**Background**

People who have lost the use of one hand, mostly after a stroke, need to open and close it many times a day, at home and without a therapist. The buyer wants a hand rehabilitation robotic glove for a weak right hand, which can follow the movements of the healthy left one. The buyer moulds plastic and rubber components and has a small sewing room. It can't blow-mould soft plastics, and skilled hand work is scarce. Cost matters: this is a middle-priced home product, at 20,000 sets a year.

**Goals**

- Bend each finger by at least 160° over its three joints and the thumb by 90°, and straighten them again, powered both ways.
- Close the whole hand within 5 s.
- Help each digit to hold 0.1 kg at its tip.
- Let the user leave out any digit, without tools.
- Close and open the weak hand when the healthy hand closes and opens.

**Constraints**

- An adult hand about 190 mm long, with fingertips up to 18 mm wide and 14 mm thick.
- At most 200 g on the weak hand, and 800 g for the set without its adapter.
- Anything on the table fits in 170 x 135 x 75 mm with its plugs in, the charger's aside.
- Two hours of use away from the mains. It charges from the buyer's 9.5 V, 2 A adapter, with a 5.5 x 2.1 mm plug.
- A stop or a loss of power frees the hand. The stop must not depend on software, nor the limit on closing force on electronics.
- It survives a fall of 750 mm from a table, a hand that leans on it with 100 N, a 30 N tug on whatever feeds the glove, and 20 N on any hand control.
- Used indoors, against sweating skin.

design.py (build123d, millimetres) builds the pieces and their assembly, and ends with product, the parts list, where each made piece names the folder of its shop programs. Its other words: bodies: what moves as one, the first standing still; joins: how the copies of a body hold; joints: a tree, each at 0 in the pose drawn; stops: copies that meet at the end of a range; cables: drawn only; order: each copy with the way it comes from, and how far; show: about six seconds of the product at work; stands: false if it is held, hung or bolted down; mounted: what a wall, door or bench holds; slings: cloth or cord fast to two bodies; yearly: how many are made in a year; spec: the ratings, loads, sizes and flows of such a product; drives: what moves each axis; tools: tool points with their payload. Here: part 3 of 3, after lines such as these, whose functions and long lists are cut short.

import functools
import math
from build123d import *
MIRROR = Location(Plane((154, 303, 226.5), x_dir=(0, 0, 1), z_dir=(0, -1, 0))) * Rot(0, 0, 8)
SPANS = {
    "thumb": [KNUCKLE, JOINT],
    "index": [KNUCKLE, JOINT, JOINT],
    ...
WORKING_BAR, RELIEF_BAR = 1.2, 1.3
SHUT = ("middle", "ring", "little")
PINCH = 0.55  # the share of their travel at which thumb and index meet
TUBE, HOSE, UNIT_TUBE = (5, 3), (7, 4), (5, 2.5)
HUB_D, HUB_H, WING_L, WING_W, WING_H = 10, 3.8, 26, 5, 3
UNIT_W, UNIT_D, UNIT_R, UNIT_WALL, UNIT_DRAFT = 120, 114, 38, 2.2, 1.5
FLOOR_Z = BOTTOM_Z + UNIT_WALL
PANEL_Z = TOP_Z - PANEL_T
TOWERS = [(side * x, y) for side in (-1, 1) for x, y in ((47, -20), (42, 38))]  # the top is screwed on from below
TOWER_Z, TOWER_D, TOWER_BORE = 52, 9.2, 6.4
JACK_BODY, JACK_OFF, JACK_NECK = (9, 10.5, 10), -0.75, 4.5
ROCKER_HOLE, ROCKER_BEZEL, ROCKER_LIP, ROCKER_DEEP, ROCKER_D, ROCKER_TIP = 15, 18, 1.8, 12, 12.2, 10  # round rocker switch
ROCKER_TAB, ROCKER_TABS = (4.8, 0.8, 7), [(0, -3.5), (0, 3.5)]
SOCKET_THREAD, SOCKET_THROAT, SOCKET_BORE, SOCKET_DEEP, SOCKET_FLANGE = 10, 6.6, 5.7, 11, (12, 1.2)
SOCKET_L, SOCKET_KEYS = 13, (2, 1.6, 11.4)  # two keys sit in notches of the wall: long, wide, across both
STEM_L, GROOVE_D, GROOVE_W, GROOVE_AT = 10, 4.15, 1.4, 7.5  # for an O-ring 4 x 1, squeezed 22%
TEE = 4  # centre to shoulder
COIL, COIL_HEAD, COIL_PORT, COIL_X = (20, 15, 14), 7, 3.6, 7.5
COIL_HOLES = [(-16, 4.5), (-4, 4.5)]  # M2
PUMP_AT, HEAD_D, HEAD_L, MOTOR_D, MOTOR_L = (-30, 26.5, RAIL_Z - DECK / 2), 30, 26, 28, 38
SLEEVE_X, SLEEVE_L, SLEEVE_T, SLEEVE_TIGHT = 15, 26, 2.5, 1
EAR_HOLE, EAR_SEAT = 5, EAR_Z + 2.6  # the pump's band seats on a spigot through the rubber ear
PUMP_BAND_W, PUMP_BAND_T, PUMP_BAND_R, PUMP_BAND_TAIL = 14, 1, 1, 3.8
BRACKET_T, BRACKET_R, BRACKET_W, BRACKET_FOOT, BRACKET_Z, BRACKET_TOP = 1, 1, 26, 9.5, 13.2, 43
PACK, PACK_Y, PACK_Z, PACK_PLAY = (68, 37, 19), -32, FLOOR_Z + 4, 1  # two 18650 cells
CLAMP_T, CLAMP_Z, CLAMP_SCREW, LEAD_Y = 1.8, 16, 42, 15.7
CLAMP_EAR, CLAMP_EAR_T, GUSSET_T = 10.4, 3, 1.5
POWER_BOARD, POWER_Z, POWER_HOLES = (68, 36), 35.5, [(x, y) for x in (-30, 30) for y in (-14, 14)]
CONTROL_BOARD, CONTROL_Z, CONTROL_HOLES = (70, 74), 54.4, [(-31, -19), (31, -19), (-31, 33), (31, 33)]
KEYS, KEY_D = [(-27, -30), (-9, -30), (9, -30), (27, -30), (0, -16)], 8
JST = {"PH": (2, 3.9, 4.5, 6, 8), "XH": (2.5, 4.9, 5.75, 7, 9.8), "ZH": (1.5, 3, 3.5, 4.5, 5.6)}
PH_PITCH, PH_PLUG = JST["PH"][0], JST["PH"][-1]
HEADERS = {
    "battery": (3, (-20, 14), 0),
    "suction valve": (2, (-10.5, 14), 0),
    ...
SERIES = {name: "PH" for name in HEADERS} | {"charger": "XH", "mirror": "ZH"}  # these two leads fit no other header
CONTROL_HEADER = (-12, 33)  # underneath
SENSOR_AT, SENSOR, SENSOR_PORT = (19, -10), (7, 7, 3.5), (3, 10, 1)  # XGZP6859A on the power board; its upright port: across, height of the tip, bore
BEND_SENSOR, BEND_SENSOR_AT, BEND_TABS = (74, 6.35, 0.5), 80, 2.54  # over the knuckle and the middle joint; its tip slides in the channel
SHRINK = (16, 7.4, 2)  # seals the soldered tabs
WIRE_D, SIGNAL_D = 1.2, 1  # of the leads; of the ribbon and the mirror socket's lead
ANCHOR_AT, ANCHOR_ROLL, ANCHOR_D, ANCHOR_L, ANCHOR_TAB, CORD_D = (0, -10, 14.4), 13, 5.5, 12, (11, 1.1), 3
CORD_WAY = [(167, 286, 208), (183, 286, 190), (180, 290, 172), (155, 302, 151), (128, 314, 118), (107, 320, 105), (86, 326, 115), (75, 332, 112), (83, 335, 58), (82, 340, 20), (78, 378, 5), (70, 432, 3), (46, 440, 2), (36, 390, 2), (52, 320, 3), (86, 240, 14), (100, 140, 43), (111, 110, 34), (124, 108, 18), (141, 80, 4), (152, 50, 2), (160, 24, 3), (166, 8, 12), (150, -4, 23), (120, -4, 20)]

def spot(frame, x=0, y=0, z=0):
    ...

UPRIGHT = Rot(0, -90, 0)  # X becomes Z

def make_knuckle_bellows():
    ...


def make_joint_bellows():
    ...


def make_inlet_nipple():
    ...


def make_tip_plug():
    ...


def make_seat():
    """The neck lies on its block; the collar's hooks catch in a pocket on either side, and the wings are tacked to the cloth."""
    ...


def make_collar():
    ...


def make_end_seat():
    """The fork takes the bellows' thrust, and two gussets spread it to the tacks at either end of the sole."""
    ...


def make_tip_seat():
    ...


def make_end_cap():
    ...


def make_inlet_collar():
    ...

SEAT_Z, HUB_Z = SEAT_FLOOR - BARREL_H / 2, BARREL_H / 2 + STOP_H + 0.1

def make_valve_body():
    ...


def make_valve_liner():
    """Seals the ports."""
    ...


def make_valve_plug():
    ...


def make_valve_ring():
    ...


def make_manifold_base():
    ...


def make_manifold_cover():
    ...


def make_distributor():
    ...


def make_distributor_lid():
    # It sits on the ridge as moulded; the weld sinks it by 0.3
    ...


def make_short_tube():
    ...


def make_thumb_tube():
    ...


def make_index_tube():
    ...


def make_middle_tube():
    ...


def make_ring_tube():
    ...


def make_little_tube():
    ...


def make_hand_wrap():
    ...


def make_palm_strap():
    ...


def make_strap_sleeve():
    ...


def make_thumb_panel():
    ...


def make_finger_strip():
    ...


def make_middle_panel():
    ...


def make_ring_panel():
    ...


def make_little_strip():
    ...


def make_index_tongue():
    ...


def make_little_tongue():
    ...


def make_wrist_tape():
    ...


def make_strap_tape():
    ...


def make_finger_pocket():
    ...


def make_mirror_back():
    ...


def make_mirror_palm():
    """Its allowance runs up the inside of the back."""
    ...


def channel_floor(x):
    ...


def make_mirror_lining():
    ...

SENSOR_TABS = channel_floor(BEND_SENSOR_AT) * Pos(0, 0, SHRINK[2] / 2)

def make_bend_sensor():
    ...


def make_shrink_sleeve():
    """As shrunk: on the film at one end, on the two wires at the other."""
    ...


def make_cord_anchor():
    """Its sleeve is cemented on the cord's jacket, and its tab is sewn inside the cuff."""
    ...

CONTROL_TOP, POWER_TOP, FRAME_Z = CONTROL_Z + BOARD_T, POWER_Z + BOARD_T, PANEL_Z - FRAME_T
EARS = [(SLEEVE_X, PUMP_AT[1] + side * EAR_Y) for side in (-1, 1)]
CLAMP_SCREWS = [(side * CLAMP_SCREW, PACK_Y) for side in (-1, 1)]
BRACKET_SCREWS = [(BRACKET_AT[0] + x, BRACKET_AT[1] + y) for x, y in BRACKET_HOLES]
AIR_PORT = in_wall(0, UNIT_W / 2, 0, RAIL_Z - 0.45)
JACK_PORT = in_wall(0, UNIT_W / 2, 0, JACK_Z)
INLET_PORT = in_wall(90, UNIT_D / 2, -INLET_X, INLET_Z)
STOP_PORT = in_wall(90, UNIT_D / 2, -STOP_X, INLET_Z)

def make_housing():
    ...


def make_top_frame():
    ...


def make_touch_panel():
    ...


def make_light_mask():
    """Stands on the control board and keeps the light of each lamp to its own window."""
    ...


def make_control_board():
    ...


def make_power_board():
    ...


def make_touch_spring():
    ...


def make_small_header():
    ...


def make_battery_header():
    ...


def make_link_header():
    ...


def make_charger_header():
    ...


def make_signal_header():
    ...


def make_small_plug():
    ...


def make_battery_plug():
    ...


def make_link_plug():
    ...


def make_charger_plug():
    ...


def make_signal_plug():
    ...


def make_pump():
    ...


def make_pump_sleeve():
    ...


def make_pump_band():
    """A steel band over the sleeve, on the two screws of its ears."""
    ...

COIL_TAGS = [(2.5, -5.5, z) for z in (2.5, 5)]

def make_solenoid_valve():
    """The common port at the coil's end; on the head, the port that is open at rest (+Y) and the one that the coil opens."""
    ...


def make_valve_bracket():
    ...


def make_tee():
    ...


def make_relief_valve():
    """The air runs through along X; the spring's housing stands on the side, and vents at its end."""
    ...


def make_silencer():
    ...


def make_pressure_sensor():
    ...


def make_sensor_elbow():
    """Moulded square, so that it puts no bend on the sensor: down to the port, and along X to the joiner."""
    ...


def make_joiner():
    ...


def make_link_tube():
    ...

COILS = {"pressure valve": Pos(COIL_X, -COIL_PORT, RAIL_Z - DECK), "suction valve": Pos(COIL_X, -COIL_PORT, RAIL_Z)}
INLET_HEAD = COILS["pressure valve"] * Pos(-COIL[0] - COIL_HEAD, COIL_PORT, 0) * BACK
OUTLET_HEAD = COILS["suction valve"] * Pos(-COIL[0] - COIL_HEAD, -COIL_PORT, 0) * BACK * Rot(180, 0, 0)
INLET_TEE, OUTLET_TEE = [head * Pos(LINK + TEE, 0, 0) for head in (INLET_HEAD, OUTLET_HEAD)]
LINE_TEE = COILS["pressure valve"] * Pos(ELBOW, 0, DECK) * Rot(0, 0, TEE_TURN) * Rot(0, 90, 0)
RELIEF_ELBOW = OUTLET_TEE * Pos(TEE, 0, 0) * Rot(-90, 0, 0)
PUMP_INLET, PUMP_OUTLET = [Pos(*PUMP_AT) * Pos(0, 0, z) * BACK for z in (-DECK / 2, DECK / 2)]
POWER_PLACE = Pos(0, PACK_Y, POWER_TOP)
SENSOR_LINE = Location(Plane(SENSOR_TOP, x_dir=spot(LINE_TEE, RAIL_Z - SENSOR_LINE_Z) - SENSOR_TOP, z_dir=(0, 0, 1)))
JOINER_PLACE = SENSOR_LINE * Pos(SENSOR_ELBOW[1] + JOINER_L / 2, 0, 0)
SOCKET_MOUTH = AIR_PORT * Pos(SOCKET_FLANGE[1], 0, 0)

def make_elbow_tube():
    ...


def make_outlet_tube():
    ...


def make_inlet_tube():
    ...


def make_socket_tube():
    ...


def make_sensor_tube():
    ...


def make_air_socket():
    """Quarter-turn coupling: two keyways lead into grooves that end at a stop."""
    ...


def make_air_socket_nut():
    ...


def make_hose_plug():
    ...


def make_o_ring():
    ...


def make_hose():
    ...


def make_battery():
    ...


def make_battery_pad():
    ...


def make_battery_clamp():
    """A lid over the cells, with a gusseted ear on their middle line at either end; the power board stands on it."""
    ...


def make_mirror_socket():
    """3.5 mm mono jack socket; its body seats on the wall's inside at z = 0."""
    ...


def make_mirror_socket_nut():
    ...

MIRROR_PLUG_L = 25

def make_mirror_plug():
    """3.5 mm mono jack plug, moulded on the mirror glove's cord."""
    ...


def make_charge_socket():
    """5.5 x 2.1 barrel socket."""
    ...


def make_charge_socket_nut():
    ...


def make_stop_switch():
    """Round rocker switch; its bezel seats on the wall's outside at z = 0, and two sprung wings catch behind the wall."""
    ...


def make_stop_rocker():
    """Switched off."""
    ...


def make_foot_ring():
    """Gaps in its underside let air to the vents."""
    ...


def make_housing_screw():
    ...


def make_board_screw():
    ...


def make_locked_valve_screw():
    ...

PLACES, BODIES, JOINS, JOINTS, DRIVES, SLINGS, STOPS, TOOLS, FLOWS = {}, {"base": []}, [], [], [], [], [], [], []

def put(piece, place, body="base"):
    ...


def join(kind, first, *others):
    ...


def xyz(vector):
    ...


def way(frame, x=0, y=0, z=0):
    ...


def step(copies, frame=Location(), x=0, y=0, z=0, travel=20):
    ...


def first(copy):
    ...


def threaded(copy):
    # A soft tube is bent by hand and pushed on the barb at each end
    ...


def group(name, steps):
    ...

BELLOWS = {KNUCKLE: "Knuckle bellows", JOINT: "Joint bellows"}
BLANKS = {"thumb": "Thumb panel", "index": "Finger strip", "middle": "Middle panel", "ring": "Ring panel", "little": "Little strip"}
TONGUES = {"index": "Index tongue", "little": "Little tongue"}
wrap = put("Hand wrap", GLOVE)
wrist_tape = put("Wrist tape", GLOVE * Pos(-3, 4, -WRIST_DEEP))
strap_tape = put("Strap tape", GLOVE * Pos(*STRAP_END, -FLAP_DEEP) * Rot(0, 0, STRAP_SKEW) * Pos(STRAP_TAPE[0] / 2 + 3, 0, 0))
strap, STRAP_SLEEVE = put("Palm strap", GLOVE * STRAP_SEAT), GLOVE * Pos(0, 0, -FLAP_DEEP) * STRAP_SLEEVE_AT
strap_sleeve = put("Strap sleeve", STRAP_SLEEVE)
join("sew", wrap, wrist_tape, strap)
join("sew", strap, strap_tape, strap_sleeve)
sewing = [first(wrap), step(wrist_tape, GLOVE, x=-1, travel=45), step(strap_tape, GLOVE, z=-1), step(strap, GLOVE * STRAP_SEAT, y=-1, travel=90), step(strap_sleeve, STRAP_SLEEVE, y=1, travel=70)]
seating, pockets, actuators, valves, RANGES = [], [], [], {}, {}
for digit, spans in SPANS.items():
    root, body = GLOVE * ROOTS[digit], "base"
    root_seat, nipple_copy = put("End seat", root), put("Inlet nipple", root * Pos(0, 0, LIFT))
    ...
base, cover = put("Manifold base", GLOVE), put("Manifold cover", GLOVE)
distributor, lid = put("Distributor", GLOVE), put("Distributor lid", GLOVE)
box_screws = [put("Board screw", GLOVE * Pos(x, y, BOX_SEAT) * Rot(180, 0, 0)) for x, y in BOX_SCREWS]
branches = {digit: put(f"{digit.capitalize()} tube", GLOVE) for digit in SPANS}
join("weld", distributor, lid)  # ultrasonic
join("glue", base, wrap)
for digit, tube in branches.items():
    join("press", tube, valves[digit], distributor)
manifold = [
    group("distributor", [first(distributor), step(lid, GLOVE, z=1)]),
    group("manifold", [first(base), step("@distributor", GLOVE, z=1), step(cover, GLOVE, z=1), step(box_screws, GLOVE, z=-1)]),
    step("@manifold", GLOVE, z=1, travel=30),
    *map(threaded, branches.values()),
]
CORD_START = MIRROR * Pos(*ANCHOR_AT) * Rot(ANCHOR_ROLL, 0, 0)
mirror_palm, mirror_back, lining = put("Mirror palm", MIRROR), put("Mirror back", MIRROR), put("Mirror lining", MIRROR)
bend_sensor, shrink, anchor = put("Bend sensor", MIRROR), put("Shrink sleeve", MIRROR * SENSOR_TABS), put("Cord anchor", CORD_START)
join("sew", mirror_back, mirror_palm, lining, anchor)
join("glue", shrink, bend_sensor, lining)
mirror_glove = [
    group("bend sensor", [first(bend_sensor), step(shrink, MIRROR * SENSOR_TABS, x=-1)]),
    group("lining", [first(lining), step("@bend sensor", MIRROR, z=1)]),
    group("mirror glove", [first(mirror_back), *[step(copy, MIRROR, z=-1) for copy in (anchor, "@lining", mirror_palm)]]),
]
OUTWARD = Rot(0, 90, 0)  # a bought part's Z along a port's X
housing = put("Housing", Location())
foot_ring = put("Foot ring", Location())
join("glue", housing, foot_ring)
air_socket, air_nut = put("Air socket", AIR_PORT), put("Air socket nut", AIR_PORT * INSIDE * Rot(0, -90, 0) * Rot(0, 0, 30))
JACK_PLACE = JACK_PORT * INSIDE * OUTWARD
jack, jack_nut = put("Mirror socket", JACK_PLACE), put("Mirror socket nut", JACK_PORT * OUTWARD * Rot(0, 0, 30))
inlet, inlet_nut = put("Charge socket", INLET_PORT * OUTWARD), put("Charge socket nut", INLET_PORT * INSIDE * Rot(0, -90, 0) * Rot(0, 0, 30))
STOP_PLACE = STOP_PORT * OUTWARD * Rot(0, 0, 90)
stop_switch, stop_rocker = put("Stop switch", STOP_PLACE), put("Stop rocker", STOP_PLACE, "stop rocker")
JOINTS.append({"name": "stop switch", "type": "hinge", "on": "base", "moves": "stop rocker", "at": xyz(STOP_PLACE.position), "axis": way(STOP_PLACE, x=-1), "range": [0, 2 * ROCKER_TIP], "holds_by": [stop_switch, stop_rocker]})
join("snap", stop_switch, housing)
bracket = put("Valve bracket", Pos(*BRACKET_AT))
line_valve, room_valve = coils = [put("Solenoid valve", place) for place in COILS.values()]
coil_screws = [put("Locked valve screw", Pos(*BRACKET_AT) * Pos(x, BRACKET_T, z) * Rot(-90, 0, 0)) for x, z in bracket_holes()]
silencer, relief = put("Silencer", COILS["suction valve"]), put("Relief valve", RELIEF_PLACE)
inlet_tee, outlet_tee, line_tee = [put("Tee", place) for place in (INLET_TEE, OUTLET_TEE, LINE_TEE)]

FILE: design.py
links = [put("Link tube", head) for head in (INLET_HEAD, OUTLET_HEAD)]
crossings = [put("Elbow tube", tee * UPRIGHT * Pos(TEE, 0, 0)) for tee in (INLET_TEE, OUTLET_TEE)]
riser, relief_tube = put("Elbow tube", COILS["pressure valve"]), put("Elbow tube", RELIEF_ELBOW)
socket_tube = put("Socket tube", Location())
join("press", line_valve, links[0], crossings[1], riser)
join("press", room_valve, links[1], crossings[0], silencer)
join("press", inlet_tee, links[0], crossings[0])
join("press", outlet_tee, links[1], crossings[1], relief_tube)
join("press", line_tee, riser, socket_tube)
join("press", relief, relief_tube)
join("press", socket_tube, air_socket)
bracket_screws = [put("Housing screw", Pos(x, y, BRACKET_Z + BRACKET_T)) for x, y in BRACKET_SCREWS]

pump, sleeve, pump_band = put("Pump", Pos(*PUMP_AT)), *[put(piece, Pos(SLEEVE_X, *PUMP_AT[1:])) for piece in ("Pump sleeve", "Pump band")]
pump_screws = [put("Housing screw", Pos(x, y, EAR_SEAT + PUMP_BAND_T)) for x, y in EARS]
pump_tubes = [put("Inlet tube", Location()), put("Outlet tube", PUMP_OUTLET * Rot(-90, 0, 0))]
join("press", pump, sleeve, *pump_tubes)
join("press", pump_tubes[0], inlet_tee)
join("press", pump_tubes[1], relief)

pad, battery, clamp = put("Battery pad", Pos(0, PACK_Y, FLOOR_Z)), put("Battery", Pos(0, PACK_Y, PACK_Z)), put("Battery clamp", Pos(0, PACK_Y, 0))
join("glue", pad, housing)
clamp_screws = [put("Housing screw", Pos(x, y, CLAMP_Z + CLAMP_EAR_T)) for x, y in CLAMP_SCREWS]
power_board, sensor = put("Power board", Pos(0, PACK_Y, POWER_Z)), put("Pressure sensor", POWER_PLACE * Pos(*SENSOR_AT))
power_screws = [put("Board screw", POWER_PLACE * Pos(x, y)) for x, y in POWER_HOLES]
sensor_elbow, joiner, sensor_tube = put("Sensor elbow", SENSOR_LINE), put("Joiner", JOINER_PLACE), put("Sensor tube", Location())
join("press", sensor_elbow, sensor, joiner)
join("press", sensor_tube, line_tee, joiner)

SOCKETS = {name: POWER_PLACE * Pos(*at) * Rot(0, 0, turn) for name, (_, at, turn) in HEADERS.items()}
SOCKETS["control"] = Pos(*CONTROL_HEADER, CONTROL_Z) * Rot(180, 0, 0)
headers, plugs = {}, {}
for name, place in SOCKETS.items():
    size = {"battery": "Battery", "charger": "Charger", "mirror": "Signal", "link": "Link", "control": "Link"}.get(name, "Small")
    headers[name], plugs[name] = put(f"{size} header", place), put(f"{size} plug", place)
    join("press", headers[name], plugs[name])  # plugged in, and held by its contacts and nibs
join("solder", power_board, sensor, *[headers[name] for name in HEADERS])

top, panel, mask = put("Top frame", Location()), put("Touch panel", Pos(0, 0, PANEL_Z)), put("Light mask", Pos(0, 0, CONTROL_TOP))
control_board = put("Control board", Pos(0, 0, CONTROL_Z))
springs = [put("Touch spring", Pos(x, y, CONTROL_TOP)) for x, y in KEYS]
control_screws = [put("Board screw", Pos(x, y, CONTROL_Z) * Rot(180, 0, 0)) for x, y in CONTROL_HOLES]
top_screws = [put("Housing screw", Pos(x, y, TOWER_Z - UNIT_WALL) * Rot(180, 0, 0)) for x, y in TOWERS]
join("solder", control_board, headers["control"], *springs)
join("glue", panel, top)  # adhesive film

hose_plug, o_ring = put("Hose plug", SOCKET_MOUTH), put("O-ring", SOCKET_MOUTH * Pos(-GROOVE_AT, 0, 0) * OUTWARD)
main_hose = put("Hose", Location())
MIRROR_PLUG = JACK_PORT * Pos(JACK_NECK - UNIT_WALL, 0, 0)
mirror_plug = put("Mirror plug", MIRROR_PLUG)
join("press", main_hose, distributor, hose_plug)
join("snap", hose_plug, air_socket)
join("press", mirror_plug, jack)  # plugged in, and held by the tip spring

DOWN = dict(z=1, travel=70)
ORDER = [
    first(housing),
    step(foot_ring, z=-1),
    {"put": [jack], "path": [xyz(8 * Vector(way(JACK_PORT, x=-1))), [0, 0, 60]]}, step(jack_nut, JACK_PORT, x=1),
    step(air_socket, AIR_PORT, x=1, travel=25), step(air_nut, AIR_PORT, x=-1), step(socket_tube, AIR_PORT, x=-1), step(line_tee, LINE_TEE, z=-1),
    group("valve block", [
        first(bracket), step(coils, y=-1), step(coil_screws, y=1), step(silencer, x=1), step(links, x=-1), step([inlet_tee, outlet_tee], x=-1),
        *map(threaded, [*crossings, relief_tube]), step(relief, y=1),
    ]),
    step("@valve block", **DOWN), step(bracket_screws, **DOWN), threaded(riser),
    group("pump", [first(pump), step(sleeve, x=1, travel=45)]),
    step("@pump", **DOWN), step(pump_band, **DOWN), step(pump_screws, **DOWN), *map(threaded, pump_tubes),
    step(inlet, INLET_PORT, x=1), step(inlet_nut, INLET_PORT, x=-1, travel=14), step([stop_switch, stop_rocker], STOP_PORT, x=1, travel=25),
    step(pad, **DOWN), step(battery, **DOWN), step(clamp, **DOWN), step(clamp_screws, **DOWN),
    group("power board", [first(power_board), step([sensor, *[headers[name] for name in HEADERS]], z=1)]),
    step("@power board", **DOWN), step(power_screws, **DOWN),
    group("sensor elbow", [first(sensor_elbow), step(joiner, SENSOR_LINE, x=1)]),
    step("@sensor elbow", **DOWN), threaded(sensor_tube), step([plugs[name] for name in HEADERS], **DOWN),
    group("control board", [first(control_board), step(springs, z=1), step(headers["control"], z=-1)]),
    group("top", [first(top), step("@control board", z=-1, travel=60), step(control_screws, z=-1, travel=60), step(plugs["control"], z=-1, travel=60), step(mask, z=1), step(panel, z=1)]),
    step("@top", **DOWN), step(top_screws, z=-1, travel=70),
    group("powered glove", sewing + seating + pockets + actuators + manifold),
    step("@powered glove", **DOWN),
    group("hose plug", [first(hose_plug), step(o_ring, AIR_PORT, x=-1, travel=6)]),
    {**step("@hose plug", AIR_PORT, x=1), "turn": {"at": xyz(SOCKET_MOUTH.position), "axis": way(AIR_PORT, x=1), "angle": 90}},
    threaded(main_hose),
    *mirror_glove,
    step("@mirror glove", **DOWN), step(mirror_plug, JACK_PORT, x=1),
]


# Leads

COLOURS = ("red rubber", "black rubber", "white rubber")
UP, LEFT, RIGHT = (0, 0, 1), (-1, 0, 0), (1, 0, 0)


def cable(d, finish, *points):
    return {"d": d, "finish": finish, "through": [["base", xyz(at), xyz(Vector(direction).normalized())] for at, direction in points]}


def leads(socket, ends, direction, *between, d=WIRE_D):
    """One wire from each pole of a plug, side by side past the points between, to its terminal."""
    out, (pitch, *_, top) = [], JST[SERIES[socket]]
    for k, end in enumerate(ends):
        side = k - (len(ends) - 1) / 2
        passes = [(Vector(at) + Vector(apart) * side * 1.4, heading) for at, heading, apart in between]
        out.append(cable(d, COLOURS[k], (spot(SOCKETS[socket], side * pitch, 0, top), UP), *passes, (end, direction)))
    return out


def smooth(points):
    return [(at, Vector(b) - Vector(a)) for a, at, b in zip(points, points[1:], points[2:])]

def sensor_lead(side, colour):
    """From a tab of the bend sensor through its sleeve, and down the lining's channel to the cord."""
    tabs, floors = MIRROR * SENSOR_TABS, [MIRROR * channel_floor(x) for x in (58, 42, 26)]
    sealed = [(spot(tabs, x, side * BEND_TABS / 2), way(tabs, x=-1)) for x in (0, -SHRINK[0] / 2)]
    inside = [(spot(floor, 0, side * BEND_TABS / 2, 0.8), way(floor, x=-1)) for floor in floors]
    return cable(WIRE_D, colour, *sealed, *inside, (spot(CORD_START, ANCHOR_L, 0.7 * side), way(MIRROR, x=-1)))


CABLES = [
    *leads("battery", [(-PACK[0] / 2, PACK_Y + LEAD_Y, PACK_Z + PACK[2] / 2 + z) for z in (-1.4, 0, 1.4)], RIGHT, ((-30, -16, 50.5), LEFT, (0, 1, 0)), ((-40, -13.5, 41), (0, 0, -1), (0, 1, 0)), ((-40.5, -14, 25), (0, 0, -1), (0, 1, 0))),
    *leads("suction valve", [spot(COILS["suction valve"], *tag) for tag in COIL_TAGS], LEFT, ((-3, -9, 49), RIGHT, (0, -1, 0)), ((9, -8.8, 47), (1, 0, -0.4), (0, -1, 0)), ((14, -9.1, 42), (0, 0, -1), (-1, 0, 0))),
    *leads("pressure valve", [spot(COILS["pressure valve"], *tag) for tag in COIL_TAGS], LEFT, ((6, -12.3, 49.5), RIGHT, (0, -1, 0)), ((17, -10, 41), (0, 0, -1), (-1, 0, 0)), ((17, -9.5, 26), (0, 0, -1), (-1, 0, 0))),
    *leads("pump", [Vector(PUMP_AT) + Vector(HEAD_L + MOTOR_L + 4, -9, z) for z in (3, -3)], LEFT, ((9, -8, 52), (0.3, 1, 0), (1, 0, 0)), ((20, 7, 47), (1, 0.5, -0.2), (0, -1, 0)), ((38, 13, 43), (1, 0.4, -0.5), (0, 0, -1)), ((45, 17.5, 34), (0, 0, -1), (1, 0, 0))),
    *leads("mirror", [spot(JACK_PLACE, 0, y, -13.5) for y in (3.6, -5.4)], RIGHT, ((16.5, -13.5, 47), (0.5, 1, -0.5), (1, 0, 0)), ((24, -10.5, 42), (1, 0, -0.3), (0, -1, 0)), ((35, -8, 34), (0.2, 0, -1), (0, -1, 0)), ((37, -5, 25), (0.2, 0.3, -1), (0, -1, 0)), d=SIGNAL_D),
    *leads("charger", [spot(INLET_PORT, -13, y, 0) for y in (-1.5, 1.5)], (0, 1, 0), ((39, -28, 52), (0.3, 1, 0), (-1, 0, 0)), ((40, 10, 50), (0, 1, 0), (-1, 0, 0)), ((20, 25, 46), (-1, 0.2, 0), (0, -1, 0)), ((2, 34, 46), (-0.6, 1, 0), (-1, 0, 0)), ((-6, 39, 48), (-1, 0.2, 0), (0, -1, 0))),
    *leads("stop switch", [spot(STOP_PLACE, *at, -ROCKER_DEEP - ROCKER_TAB[2]) for at in ROCKER_TABS], (0, 1, 0), ((35, -12, 50), (0, 1, 0), (-1, 0, 0)), ((33, 10, 50), (-0.4, 1, 0), (-1, 0, 0)), ((16, 25, 50), (-0.7, 1, 0), (0, 0, 1))),
    *[cable(SIGNAL_D, "grey rubber", (spot(SOCKETS["link"], x, 0, PH_PLUG), UP), *[((CONTROL_HEADER[0] + x, y, z), (0, 1, 0)) for y, z in ((-40, 52.3), (-2, 52.3), (27, 42.5))], (spot(SOCKETS["control"], x, 0, PH_PLUG), UP)) for x in ((pole - 3.5) * PH_PITCH for pole in range(8))],
    *map(sensor_lead, (1, -1), COLOURS),
    cable(CORD_D, "black rubber", (spot(CORD_START, ANCHOR_L), way(MIRROR, x=-1)), (CORD_START.position, way(MIRROR, x=-1)), *smooth([CORD_START.position, *CORD_WAY, spot(MIRROR_PLUG, MIRROR_PLUG_L)]), (spot(MIRROR_PLUG, MIRROR_PLUG_L), way(MIRROR_PLUG, x=-1))),
]


HANDLE = PLACES["Valve plug"][2]
# The relief valve's pressure, a thumb that holds a handle against its stop, and a tug on the hose
LOADS = [
    {"in": distributor, "bar": RELIEF_BAR},
    {"on": "Valve plug-3", "newtons": 20, "at": xyz(spot(HANDLE, WING_L / 2 - 2, 0, HUB_Z + WING_H / 2)), "way": way(HANDLE, y=-1)},
    {"on": hose_plug, "newtons": 30, "way": [1, 0, 0]},
]


def curled(share, *digits):
    """Joint values with those digits at a share of their travel."""
    return {name: round(share * travel, 1) for name, travel in RANGES.items() if name.split()[0] in digits}


def copies(piece, shape):
    return [place * shape for place in PLACES[piece]]


def made(name, material, finish):
    return {"folder": name.lower().replace(" ", "_"), "material": material, "finish": finish}


def tapped(male, d, pitch, start, end):
    return [{"male": male, "d": d, "pitch": pitch, "from": start, "to": end}]


BLUE, BLACK = "#1f5fdc fabric", "#17171a fabric"
PU_TUBE = {"material": "TPU", "finish": "#1c1c1e plastic"}
SILICONE_TUBE = {"material": "silicone", "finish": "#d9dde0 plastic", "tube": UNIT_TUBE[0]}
ROCKER = "round rocker switch, hole 15, on-off, 3 A 250 V"
COIL_THREADS = [tapped(False, 2, 0.4, [x, COIL[1] / 2, z], [x, COIL[1] / 2 - 4, z])[0] for x, z in COIL_HOLES]
PIECES = {
    **{name: {**made(name, "TPE", "#18181a plastic"), "grade": "PP/EPDM, 80 Shore A", "flexible": True} for name in BELLOWS.values()},  # it welds to the PP fittings
    **{name: made(name, "PP", "#202023 plastic") for name in ("Inlet nipple", "Tip plug")},
    **{name: made(name, "PA6", "#202023 plastic") for name in ("Seat", "End seat", "Tip seat")},
    **{name: made(name, "acetal (POM)", "#202023 plastic") for name in ("Collar", "Inlet collar", "End cap")},
    **{name: made(name, "ABS", "#202023 plastic") for name in ("Light mask", "Battery clamp")},
    **{name: made(name, "fabric", BLUE) for name in ("Palm strap", "Strap sleeve", "Finger pocket")},
    **{name: {**made(name, "fabric", finish), "grade": "neoprene laminate, 45% stretch"} for names, finish in ((BLANKS, BLUE), (TONGUES, BLACK)) for name in names.values()},
    **{name: made(name, "fabric", BLACK) for name in ("Hand wrap", "Wrist tape", "Strap tape")},
    **{name: made(name, "fabric", "#2e2d2f fabric") for name in ("Mirror back", "Mirror palm", "Mirror lining")},
    **{name: made(name, "ABS", "#33343a plastic") for name in ("Manifold base", "Manifold cover")},
    **{name: made(name, "ABS", "white plastic") for name in ("Distributor", "Distributor lid", "Valve body", "Housing")},
    **{name: made(name, "acetal (POM)", "white plastic") for name in ("Valve plug", "Valve ring", "Hose plug")},
    "Valve liner": made("Valve liner", "rubber NBR", "black rubber"),
    "Cord anchor": made("Cord anchor", "PVC", "black plastic"),  # a soft grade
    "Battery pad": made("Battery pad", "foam", "#2a2a2a plastic"),
    "Top frame": made("Top frame", "ABS", "#0c0c0d plastic"),
    "Touch panel": made("Touch panel", "PC", "#0c0c0d smoked clear"),
    "Pump sleeve": made("Pump sleeve", "rubber NR", "black rubber"),
    "Foot ring": made("Foot ring", "rubber NR", "black rubber"),
    **{name: made(name, "galvanised steel DX51D", "zinc steel") for name in ("Valve bracket", "Pump band")},
    "Power board": made("Power board", "FR4", "green plastic"),
    "Control board": made("Control board", "FR4", "green plastic"),
    **{f"{digit.capitalize()} tube": {"bought": f"soft PU tube 5 x 3, cut for the {digit}", **PU_TUBE, "tube": TUBE[0]} for digit in SPANS},
    "Hose": {"bought": "soft PU hose 7 x 4, cut to 1.2 m", **PU_TUBE, "tube": HOSE[0]},
    "Short tube": {"bought": "natural PU tube 5 x 3, cut to 10.5", "material": "TPU", "finish": "#d9dde0 plastic", "tube": TUBE[0]},
    "Link tube": {"bought": "silicone tube 5 x 2.5, cut to 10.5", **SILICONE_TUBE},
    **{f"{name} tube": {"bought": f"silicone tube 5 x 2.5, cut to {length}", **SILICONE_TUBE} for name, length in (("Elbow", 25), ("Inlet", 54), ("Outlet", 32), ("Socket", 21), ("Sensor", 37))},
    "Pump": {"bought": "diaphragm air pump, brushed motor with suppression, 7.4 V 1.13 A, 5 L/min, +150 and -60 kPa", "material": "steel", "finish": "zinc steel", "grams": 88},
    "Solenoid valve": {"bought": "miniature 3/2 solenoid air valve, universal porting, -70 to 170 kPa, 7.4 V 0.2 A", "material": "steel", "finish": "zinc steel", "grams": 19, "threads": COIL_THREADS},
    "Tee": {"bought": "barbed tee for 3 mm tube", "material": "PP", "finish": "white plastic"},
    "Relief valve": {"bought": "in-line spring relief valve 130 kPa, two 3 mm barbs", "material": "acetal (POM)", "finish": "white plastic", "grams": 1.5},
    "Silencer": {"bought": "push-on foam silencer and filter for a 3 mm barb", "material": "foam", "finish": "#8a8a8a plastic", "grams": 0.1},
    "Pressure sensor": {"bought": "gauge pressure sensor XGZP6859A, -100 to 200 kPa, 5 V, analogue, SOP-6 with a 3 mm port on top", "material": "PPS", "finish": "black plastic", "grams": 0.5},
    "Sensor elbow": {"bought": "moulded silicone push-on elbow, bore 2.5", "material": "silicone", "finish": "#d9dde0 plastic"},
    "Joiner": {"bought": "straight barbed joiner for 3 mm tube", "material": "PP", "finish": "white plastic"},
    "Air socket": {"bought": "quarter-turn air socket with click lock, keyed M10 panel mount, 3 mm barb", "material": "acetal (POM)", "finish": "white plastic", "threads": tapped(True, SOCKET_THREAD, 0.75, [-SOCKET_KEYS[0], 0, 0], [-8, 0, 0])},
    "Air socket nut": {"bought": "thin panel nut M10x0.75, hexagon 12, 2 thick, brass", "material": "brass", "finish": "nickel", "threads": tapped(False, SOCKET_THREAD, 0.75, [0, 0, 0], [0, 0, 2])},
    "O-ring": {"bought": "ORING 4x1"},
    "Battery": {"bought": "lithium-ion battery pack, two 18650 cells, 7.4 V 3 Ah, with protection board and thermistor", "material": "PVC", "finish": "#2a6fc9 plastic", "grams": 101},
    "Mirror socket": {"bought": "audio jack socket 3.5 mm, mono, panel, M6 neck", "material": "PA6-GF30", "finish": "black plastic", "grams": 1.2, "threads": tapped(True, 6, 0.5, [0, 0, 0], [0, 0, JACK_NECK])},
    "Mirror socket nut": {"bought": "panel nut M6 x 0.5, 8 across flats", "material": "brass", "finish": "nickel", "threads": tapped(False, 6, 0.5, [0, 0, 0], [0, 0, 1.8])},
    "Mirror plug": {"bought": "jack plug 3.5 mm, mono, moulded on a 1 m cord", "material": "PVC", "finish": "black plastic", "grams": 4},
    "Bend sensor": {"bought": "resistive flex sensor 74 x 6.35, 25 kohm straight and 100 kohm bent, two solder tabs", "material": "PET", "finish": "#b0803c plastic", "grams": 0.3},
    "Shrink sleeve": {"bought": "adhesive-lined heat-shrink sleeve 6.4, cut to 16", "material": "PVC", "finish": "black plastic"},
    "Charge socket": {"bought": "JACK 5.5x2.1"},
    "Charge socket nut": {"bought": "ISO4035 M8x1"},
    "Touch spring": {"bought": "touch key spring 8 x 10 free length, 0.4 wire, tinned", "material": "spring steel", "finish": "nickel", "grams": 0.15},
    **{f"{size} header": {"bought": f"JST PH header, {poles} poles, 2 A", "material": "PA6", "finish": "white plastic"} for size, poles in (("Small", 2), ("Battery", 3), ("Link", 8))},
    **{f"{size} plug": {"bought": f"JST PHR plug, {poles} poles, 2 A", "material": "PA6", "finish": "white plastic"} for size, poles in (("Small", 2), ("Battery", 3), ("Link", 8))},
    "Charger header": {"bought": "JST XH header, 2 poles, 3 A", "material": "PA6", "finish": "white plastic"},
    "Charger plug": {"bought": "JST XHP plug, 2 poles, 3 A", "material": "PA6", "finish": "white plastic"},
    "Signal header": {"bought": "JST ZH header, 2 poles, 1 A", "material": "PA6", "finish": "white plastic"},
    "Signal plug": {"bought": "JST ZHR plug, 2 poles, 1 A", "material": "PA6", "finish": "white plastic"},
    "Stop switch": {"bought": ROCKER, "material": "PA6", "finish": "black plastic", "grams": 2.5},
    "Stop rocker": {"bought": ROCKER, "material": "PC", "finish": "red plastic", "grams": 0.6},
    "Housing screw": {"bought": "TAPPING 2.9x9.5"},
    "Board screw": {"bought": "TAPPING 2.2x6.5"},
    "Locked valve screw": {"bought": "ISO7045 M2x4"},  # with thread lock
}

if __name__ == "__main__":
    assembly = Compound(children=[
        *copies("Hand wrap", make_hand_wrap()),  # Hand wrap
        *copies("Wrist tape", make_wrist_tape()),  # Wrist tape
        *copies("Strap tape", make_strap_tape()),  # Strap tape
        *copies("Palm strap", make_palm_strap()),  # Palm strap
        *copies("Strap sleeve", make_strap_sleeve()),  # Strap sleeve
        *copies("Inlet collar", make_inlet_collar()),  # Inlet collar
        *copies("Short tube", make_short_tube()),  # Short tube
        *copies("Valve body", make_valve_body()),  # Valve body
        *copies("Valve plug", make_valve_plug()),  # Valve plug
        *copies("Valve ring", make_valve_ring()),  # Valve ring
        *copies("Valve liner", make_valve_liner()),  # Valve liner
        *copies("Thumb panel", make_thumb_panel()),  # Thumb panel
        *copies("Collar", make_collar()),  # Collar
        *copies("Seat", make_seat()),  # Seat
        *copies("End cap", make_end_cap()),  # End cap
        *copies("End seat", make_end_seat()),  # End seat
        *copies("Tip seat", make_tip_seat()),  # Tip seat
        *copies("Inlet nipple", make_inlet_nipple()),  # Inlet nipple
        *copies("Tip plug", make_tip_plug()),  # Tip plug
        *copies("Index tongue", make_index_tongue()),  # Index tongue
        *copies("Knuckle bellows", make_knuckle_bellows()),  # Knuckle bellows
        *copies("Middle panel", make_middle_panel()),  # Middle panel
        *copies("Joint bellows", make_joint_bellows()),  # Joint bellows
        *copies("Finger strip", make_finger_strip()),  # Finger strip
        *copies("Finger pocket", make_finger_pocket()),  # Finger pocket
        *copies("Ring panel", make_ring_panel()),  # Ring panel
        *copies("Little tongue", make_little_tongue()),  # Little tongue
        *copies("Little strip", make_little_strip()),  # Little strip
        *copies("Manifold base", make_manifold_base()),  # Manifold base
        *copies("Manifold cover", make_manifold_cover()),  # Manifold cover
        *copies("Distributor", make_distributor()),  # Distributor
        *copies("Distributor lid", make_distributor_lid()),  # Distributor lid
        *copies("Board screw", make_board_screw()),  # Board screw
        *copies("Thumb tube", make_thumb_tube()),  # Thumb tube
        *copies("Index tube", make_index_tube()),  # Index tube
        *copies("Middle tube", make_middle_tube()),  # Middle tube
        *copies("Ring tube", make_ring_tube()),  # Ring tube
        *copies("Little tube", make_little_tube()),  # Little tube
        *copies("Mirror palm", make_mirror_palm()),  # Mirror palm
        *copies("Mirror back", make_mirror_back()),  # Mirror back
        *copies("Mirror lining", make_mirror_lining()),  # Mirror lining
        *copies("Bend sensor", make_bend_sensor()),  # Bend sensor
        *copies("Shrink sleeve", make_shrink_sleeve()),  # Shrink sleeve
        *copies("Cord anchor", make_cord_anchor()),  # Cord anchor
        *copies("Housing", make_housing()),  # Housing
        *copies("Foot ring", make_foot_ring()),  # Foot ring
        *copies("Air socket", make_air_socket()),  # Air socket
        *copies("Air socket nut", make_air_socket_nut()),  # Air socket nut
        *copies("Mirror socket", make_mirror_socket()),  # Mirror socket
        *copies("Mirror socket nut", make_mirror_socket_nut()),  # Mirror socket nut
        *copies("Charge socket", make_charge_socket()),  # Charge socket
        *copies("Charge socket nut", make_charge_socket_nut()),  # Charge socket nut
        *copies("Valve bracket", make_valve_bracket()),  # Valve bracket
        *copies("Solenoid valve", make_solenoid_valve()),  # Solenoid valve
        *copies("Locked valve screw", make_locked_valve_screw()),  # Locked valve screw
        *copies("Silencer", make_silencer()),  # Silencer
        *copies("Tee", make_tee()),  # Tee
        *copies("Link tube", make_link_tube()),  # Link tube
        *copies("Relief valve", make_relief_valve()),  # Relief valve
        *copies("Housing screw", make_housing_screw()),  # Housing screw
        *copies("Pump", make_pump()),  # Pump
        *copies("Pump sleeve", make_pump_sleeve()),  # Pump sleeve
        *copies("Pump band", make_pump_band()),  # Pump band
        *copies("Elbow tube", make_elbow_tube()),  # Elbow tube
        *copies("Inlet tube", make_inlet_tube()),  # Inlet tube
        *copies("Outlet tube", make_outlet_tube()),  # Outlet tube
        *copies("Socket tube", make_socket_tube()),  # Socket tube
        *copies("Stop switch", make_stop_switch()),  # Stop switch
        *copies("Stop rocker", make_stop_rocker()),  # Stop rocker
        *copies("Battery pad", make_battery_pad()),  # Battery pad
        *copies("Battery", make_battery()),  # Battery
        *copies("Battery clamp", make_battery_clamp()),  # Battery clamp
        *copies("Power board", make_power_board()),  # Power board
        *copies("Pressure sensor", make_pressure_sensor()),  # Pressure sensor
        *copies("Sensor elbow", make_sensor_elbow()),  # Sensor elbow
        *copies("Joiner", make_joiner()),  # Joiner
        *copies("Sensor tube", make_sensor_tube()),  # Sensor tube
        *copies("Battery header", make_battery_header()),  # Battery header
        *copies("Battery plug", make_battery_plug()),  # Battery plug
        *copies("Small header", make_small_header()),  # Small header
        *copies("Small plug", make_small_plug()),  # Small plug
        *copies("Charger header", make_charger_header()),  # Charger header
        *copies("Charger plug", make_charger_plug()),  # Charger plug
        *copies("Signal header", make_signal_header()),  # Signal header
        *copies("Signal plug", make_signal_plug()),  # Signal plug
        *copies("Link header", make_link_header()),  # Link header
        *copies("Link plug", make_link_plug()),  # Link plug
        *copies("Top frame", make_top_frame()),  # Top frame
        *copies("Touch panel", make_touch_panel()),  # Touch panel
        *copies("Light mask", make_light_mask()),  # Light mask
        *copies("Control board", make_control_board()),  # Control board
        *copies("Touch spring", make_touch_spring()),  # Touch spring
        *copies("Hose plug", make_hose_plug()),  # Hose plug
        *copies("O-ring", make_o_ring()),  # O-ring
        *copies("Hose", make_hose()),  # Hose
        *copies("Mirror plug", make_mirror_plug()),  # Mirror plug
    ])

product = {
    "name": "Pneumatic hand rehabilitation robot glove with pump unit and mirror glove",
    "yearly": 20000,
    "pieces": PIECES,
    "bodies": BODIES,
    "joins": JOINS,
    "joints": JOINTS,
    "stops": STOPS,
    "slings": SLINGS,
    "drives": DRIVES,
    "tools": TOOLS,
    # Rails: 9.5 V 2 A from an adapter at the charge socket, through a 2 A fuse and a cut-off at 11 V, to the charger and through a diode
    # to the stop switch; 7.4 V from the battery, through a 2 A fuse and a diode, to the stop switch. Behind that switch lie the motor rail
    # and the regulator, 5 V 0.1 A for controller, display and pressure sensor: switched off, the unit charges and draws nothing.
    # Pump (1.13 A) and both solenoid valves (0.2 A each): a low-side MOSFET with a flyback diode each, and a two-pole lead from the power board.
    # The controller reads the motor rail and pulses the three to 7.4 V at most. Pressure valve on: the hand closes; suction valve on: it opens.
    # Bend sensor: cord, jack and a two-pole lead to a divider on the power board, 1.8 V with the hand open and 3.4 V in a fist; above the
    # middle the powered hand closes, below it opens. Drive and sensor lines reach the controller by the eight-pole ribbon.
    # The power key and the controller's watchdog drop the three drivers; the stop switch cuts their rail, whatever the controller does.
    # With both valves dropped, the glove is open to the room through the two of them, from pressure and from suction alike.
    "cables": CABLES,
    "order": ORDER,
    "show": [
        {"move": {"stop switch": 2 * ROCKER_TIP}, "seconds": 0.2},
        {"move": curled(PINCH, "thumb", "index"), "seconds": 1.5},
        {"move": curled(0, "thumb", "index"), "seconds": 1.2},
        {"move": {f"{digit} valve": -90 for digit in SHUT}, "seconds": 0.5},
        {"move": curled(PINCH, *SPANS), "seconds": 1.5},
        {"move": curled(0, *SPANS), "seconds": 1.2},
        {"move": {**{f"{digit} valve": 0 for digit in SHUT}, "stop switch": 0}, "seconds": 0.5},
    ],
    # Mass, run time and watts (with a pump that never pauses) are estimates
    "spec": {"grams": 710, "volts": 7.4, "watts": 10.6, "run_hours": 2, "drop_mm": 750, "flows": FLOWS, "loads": LOADS},
    # Nothing is fastened down: the gloves are worn on the hands, and the pump unit stands free on its ring
    "stands": False,
    "mounted": [wrap, mirror_palm],
}
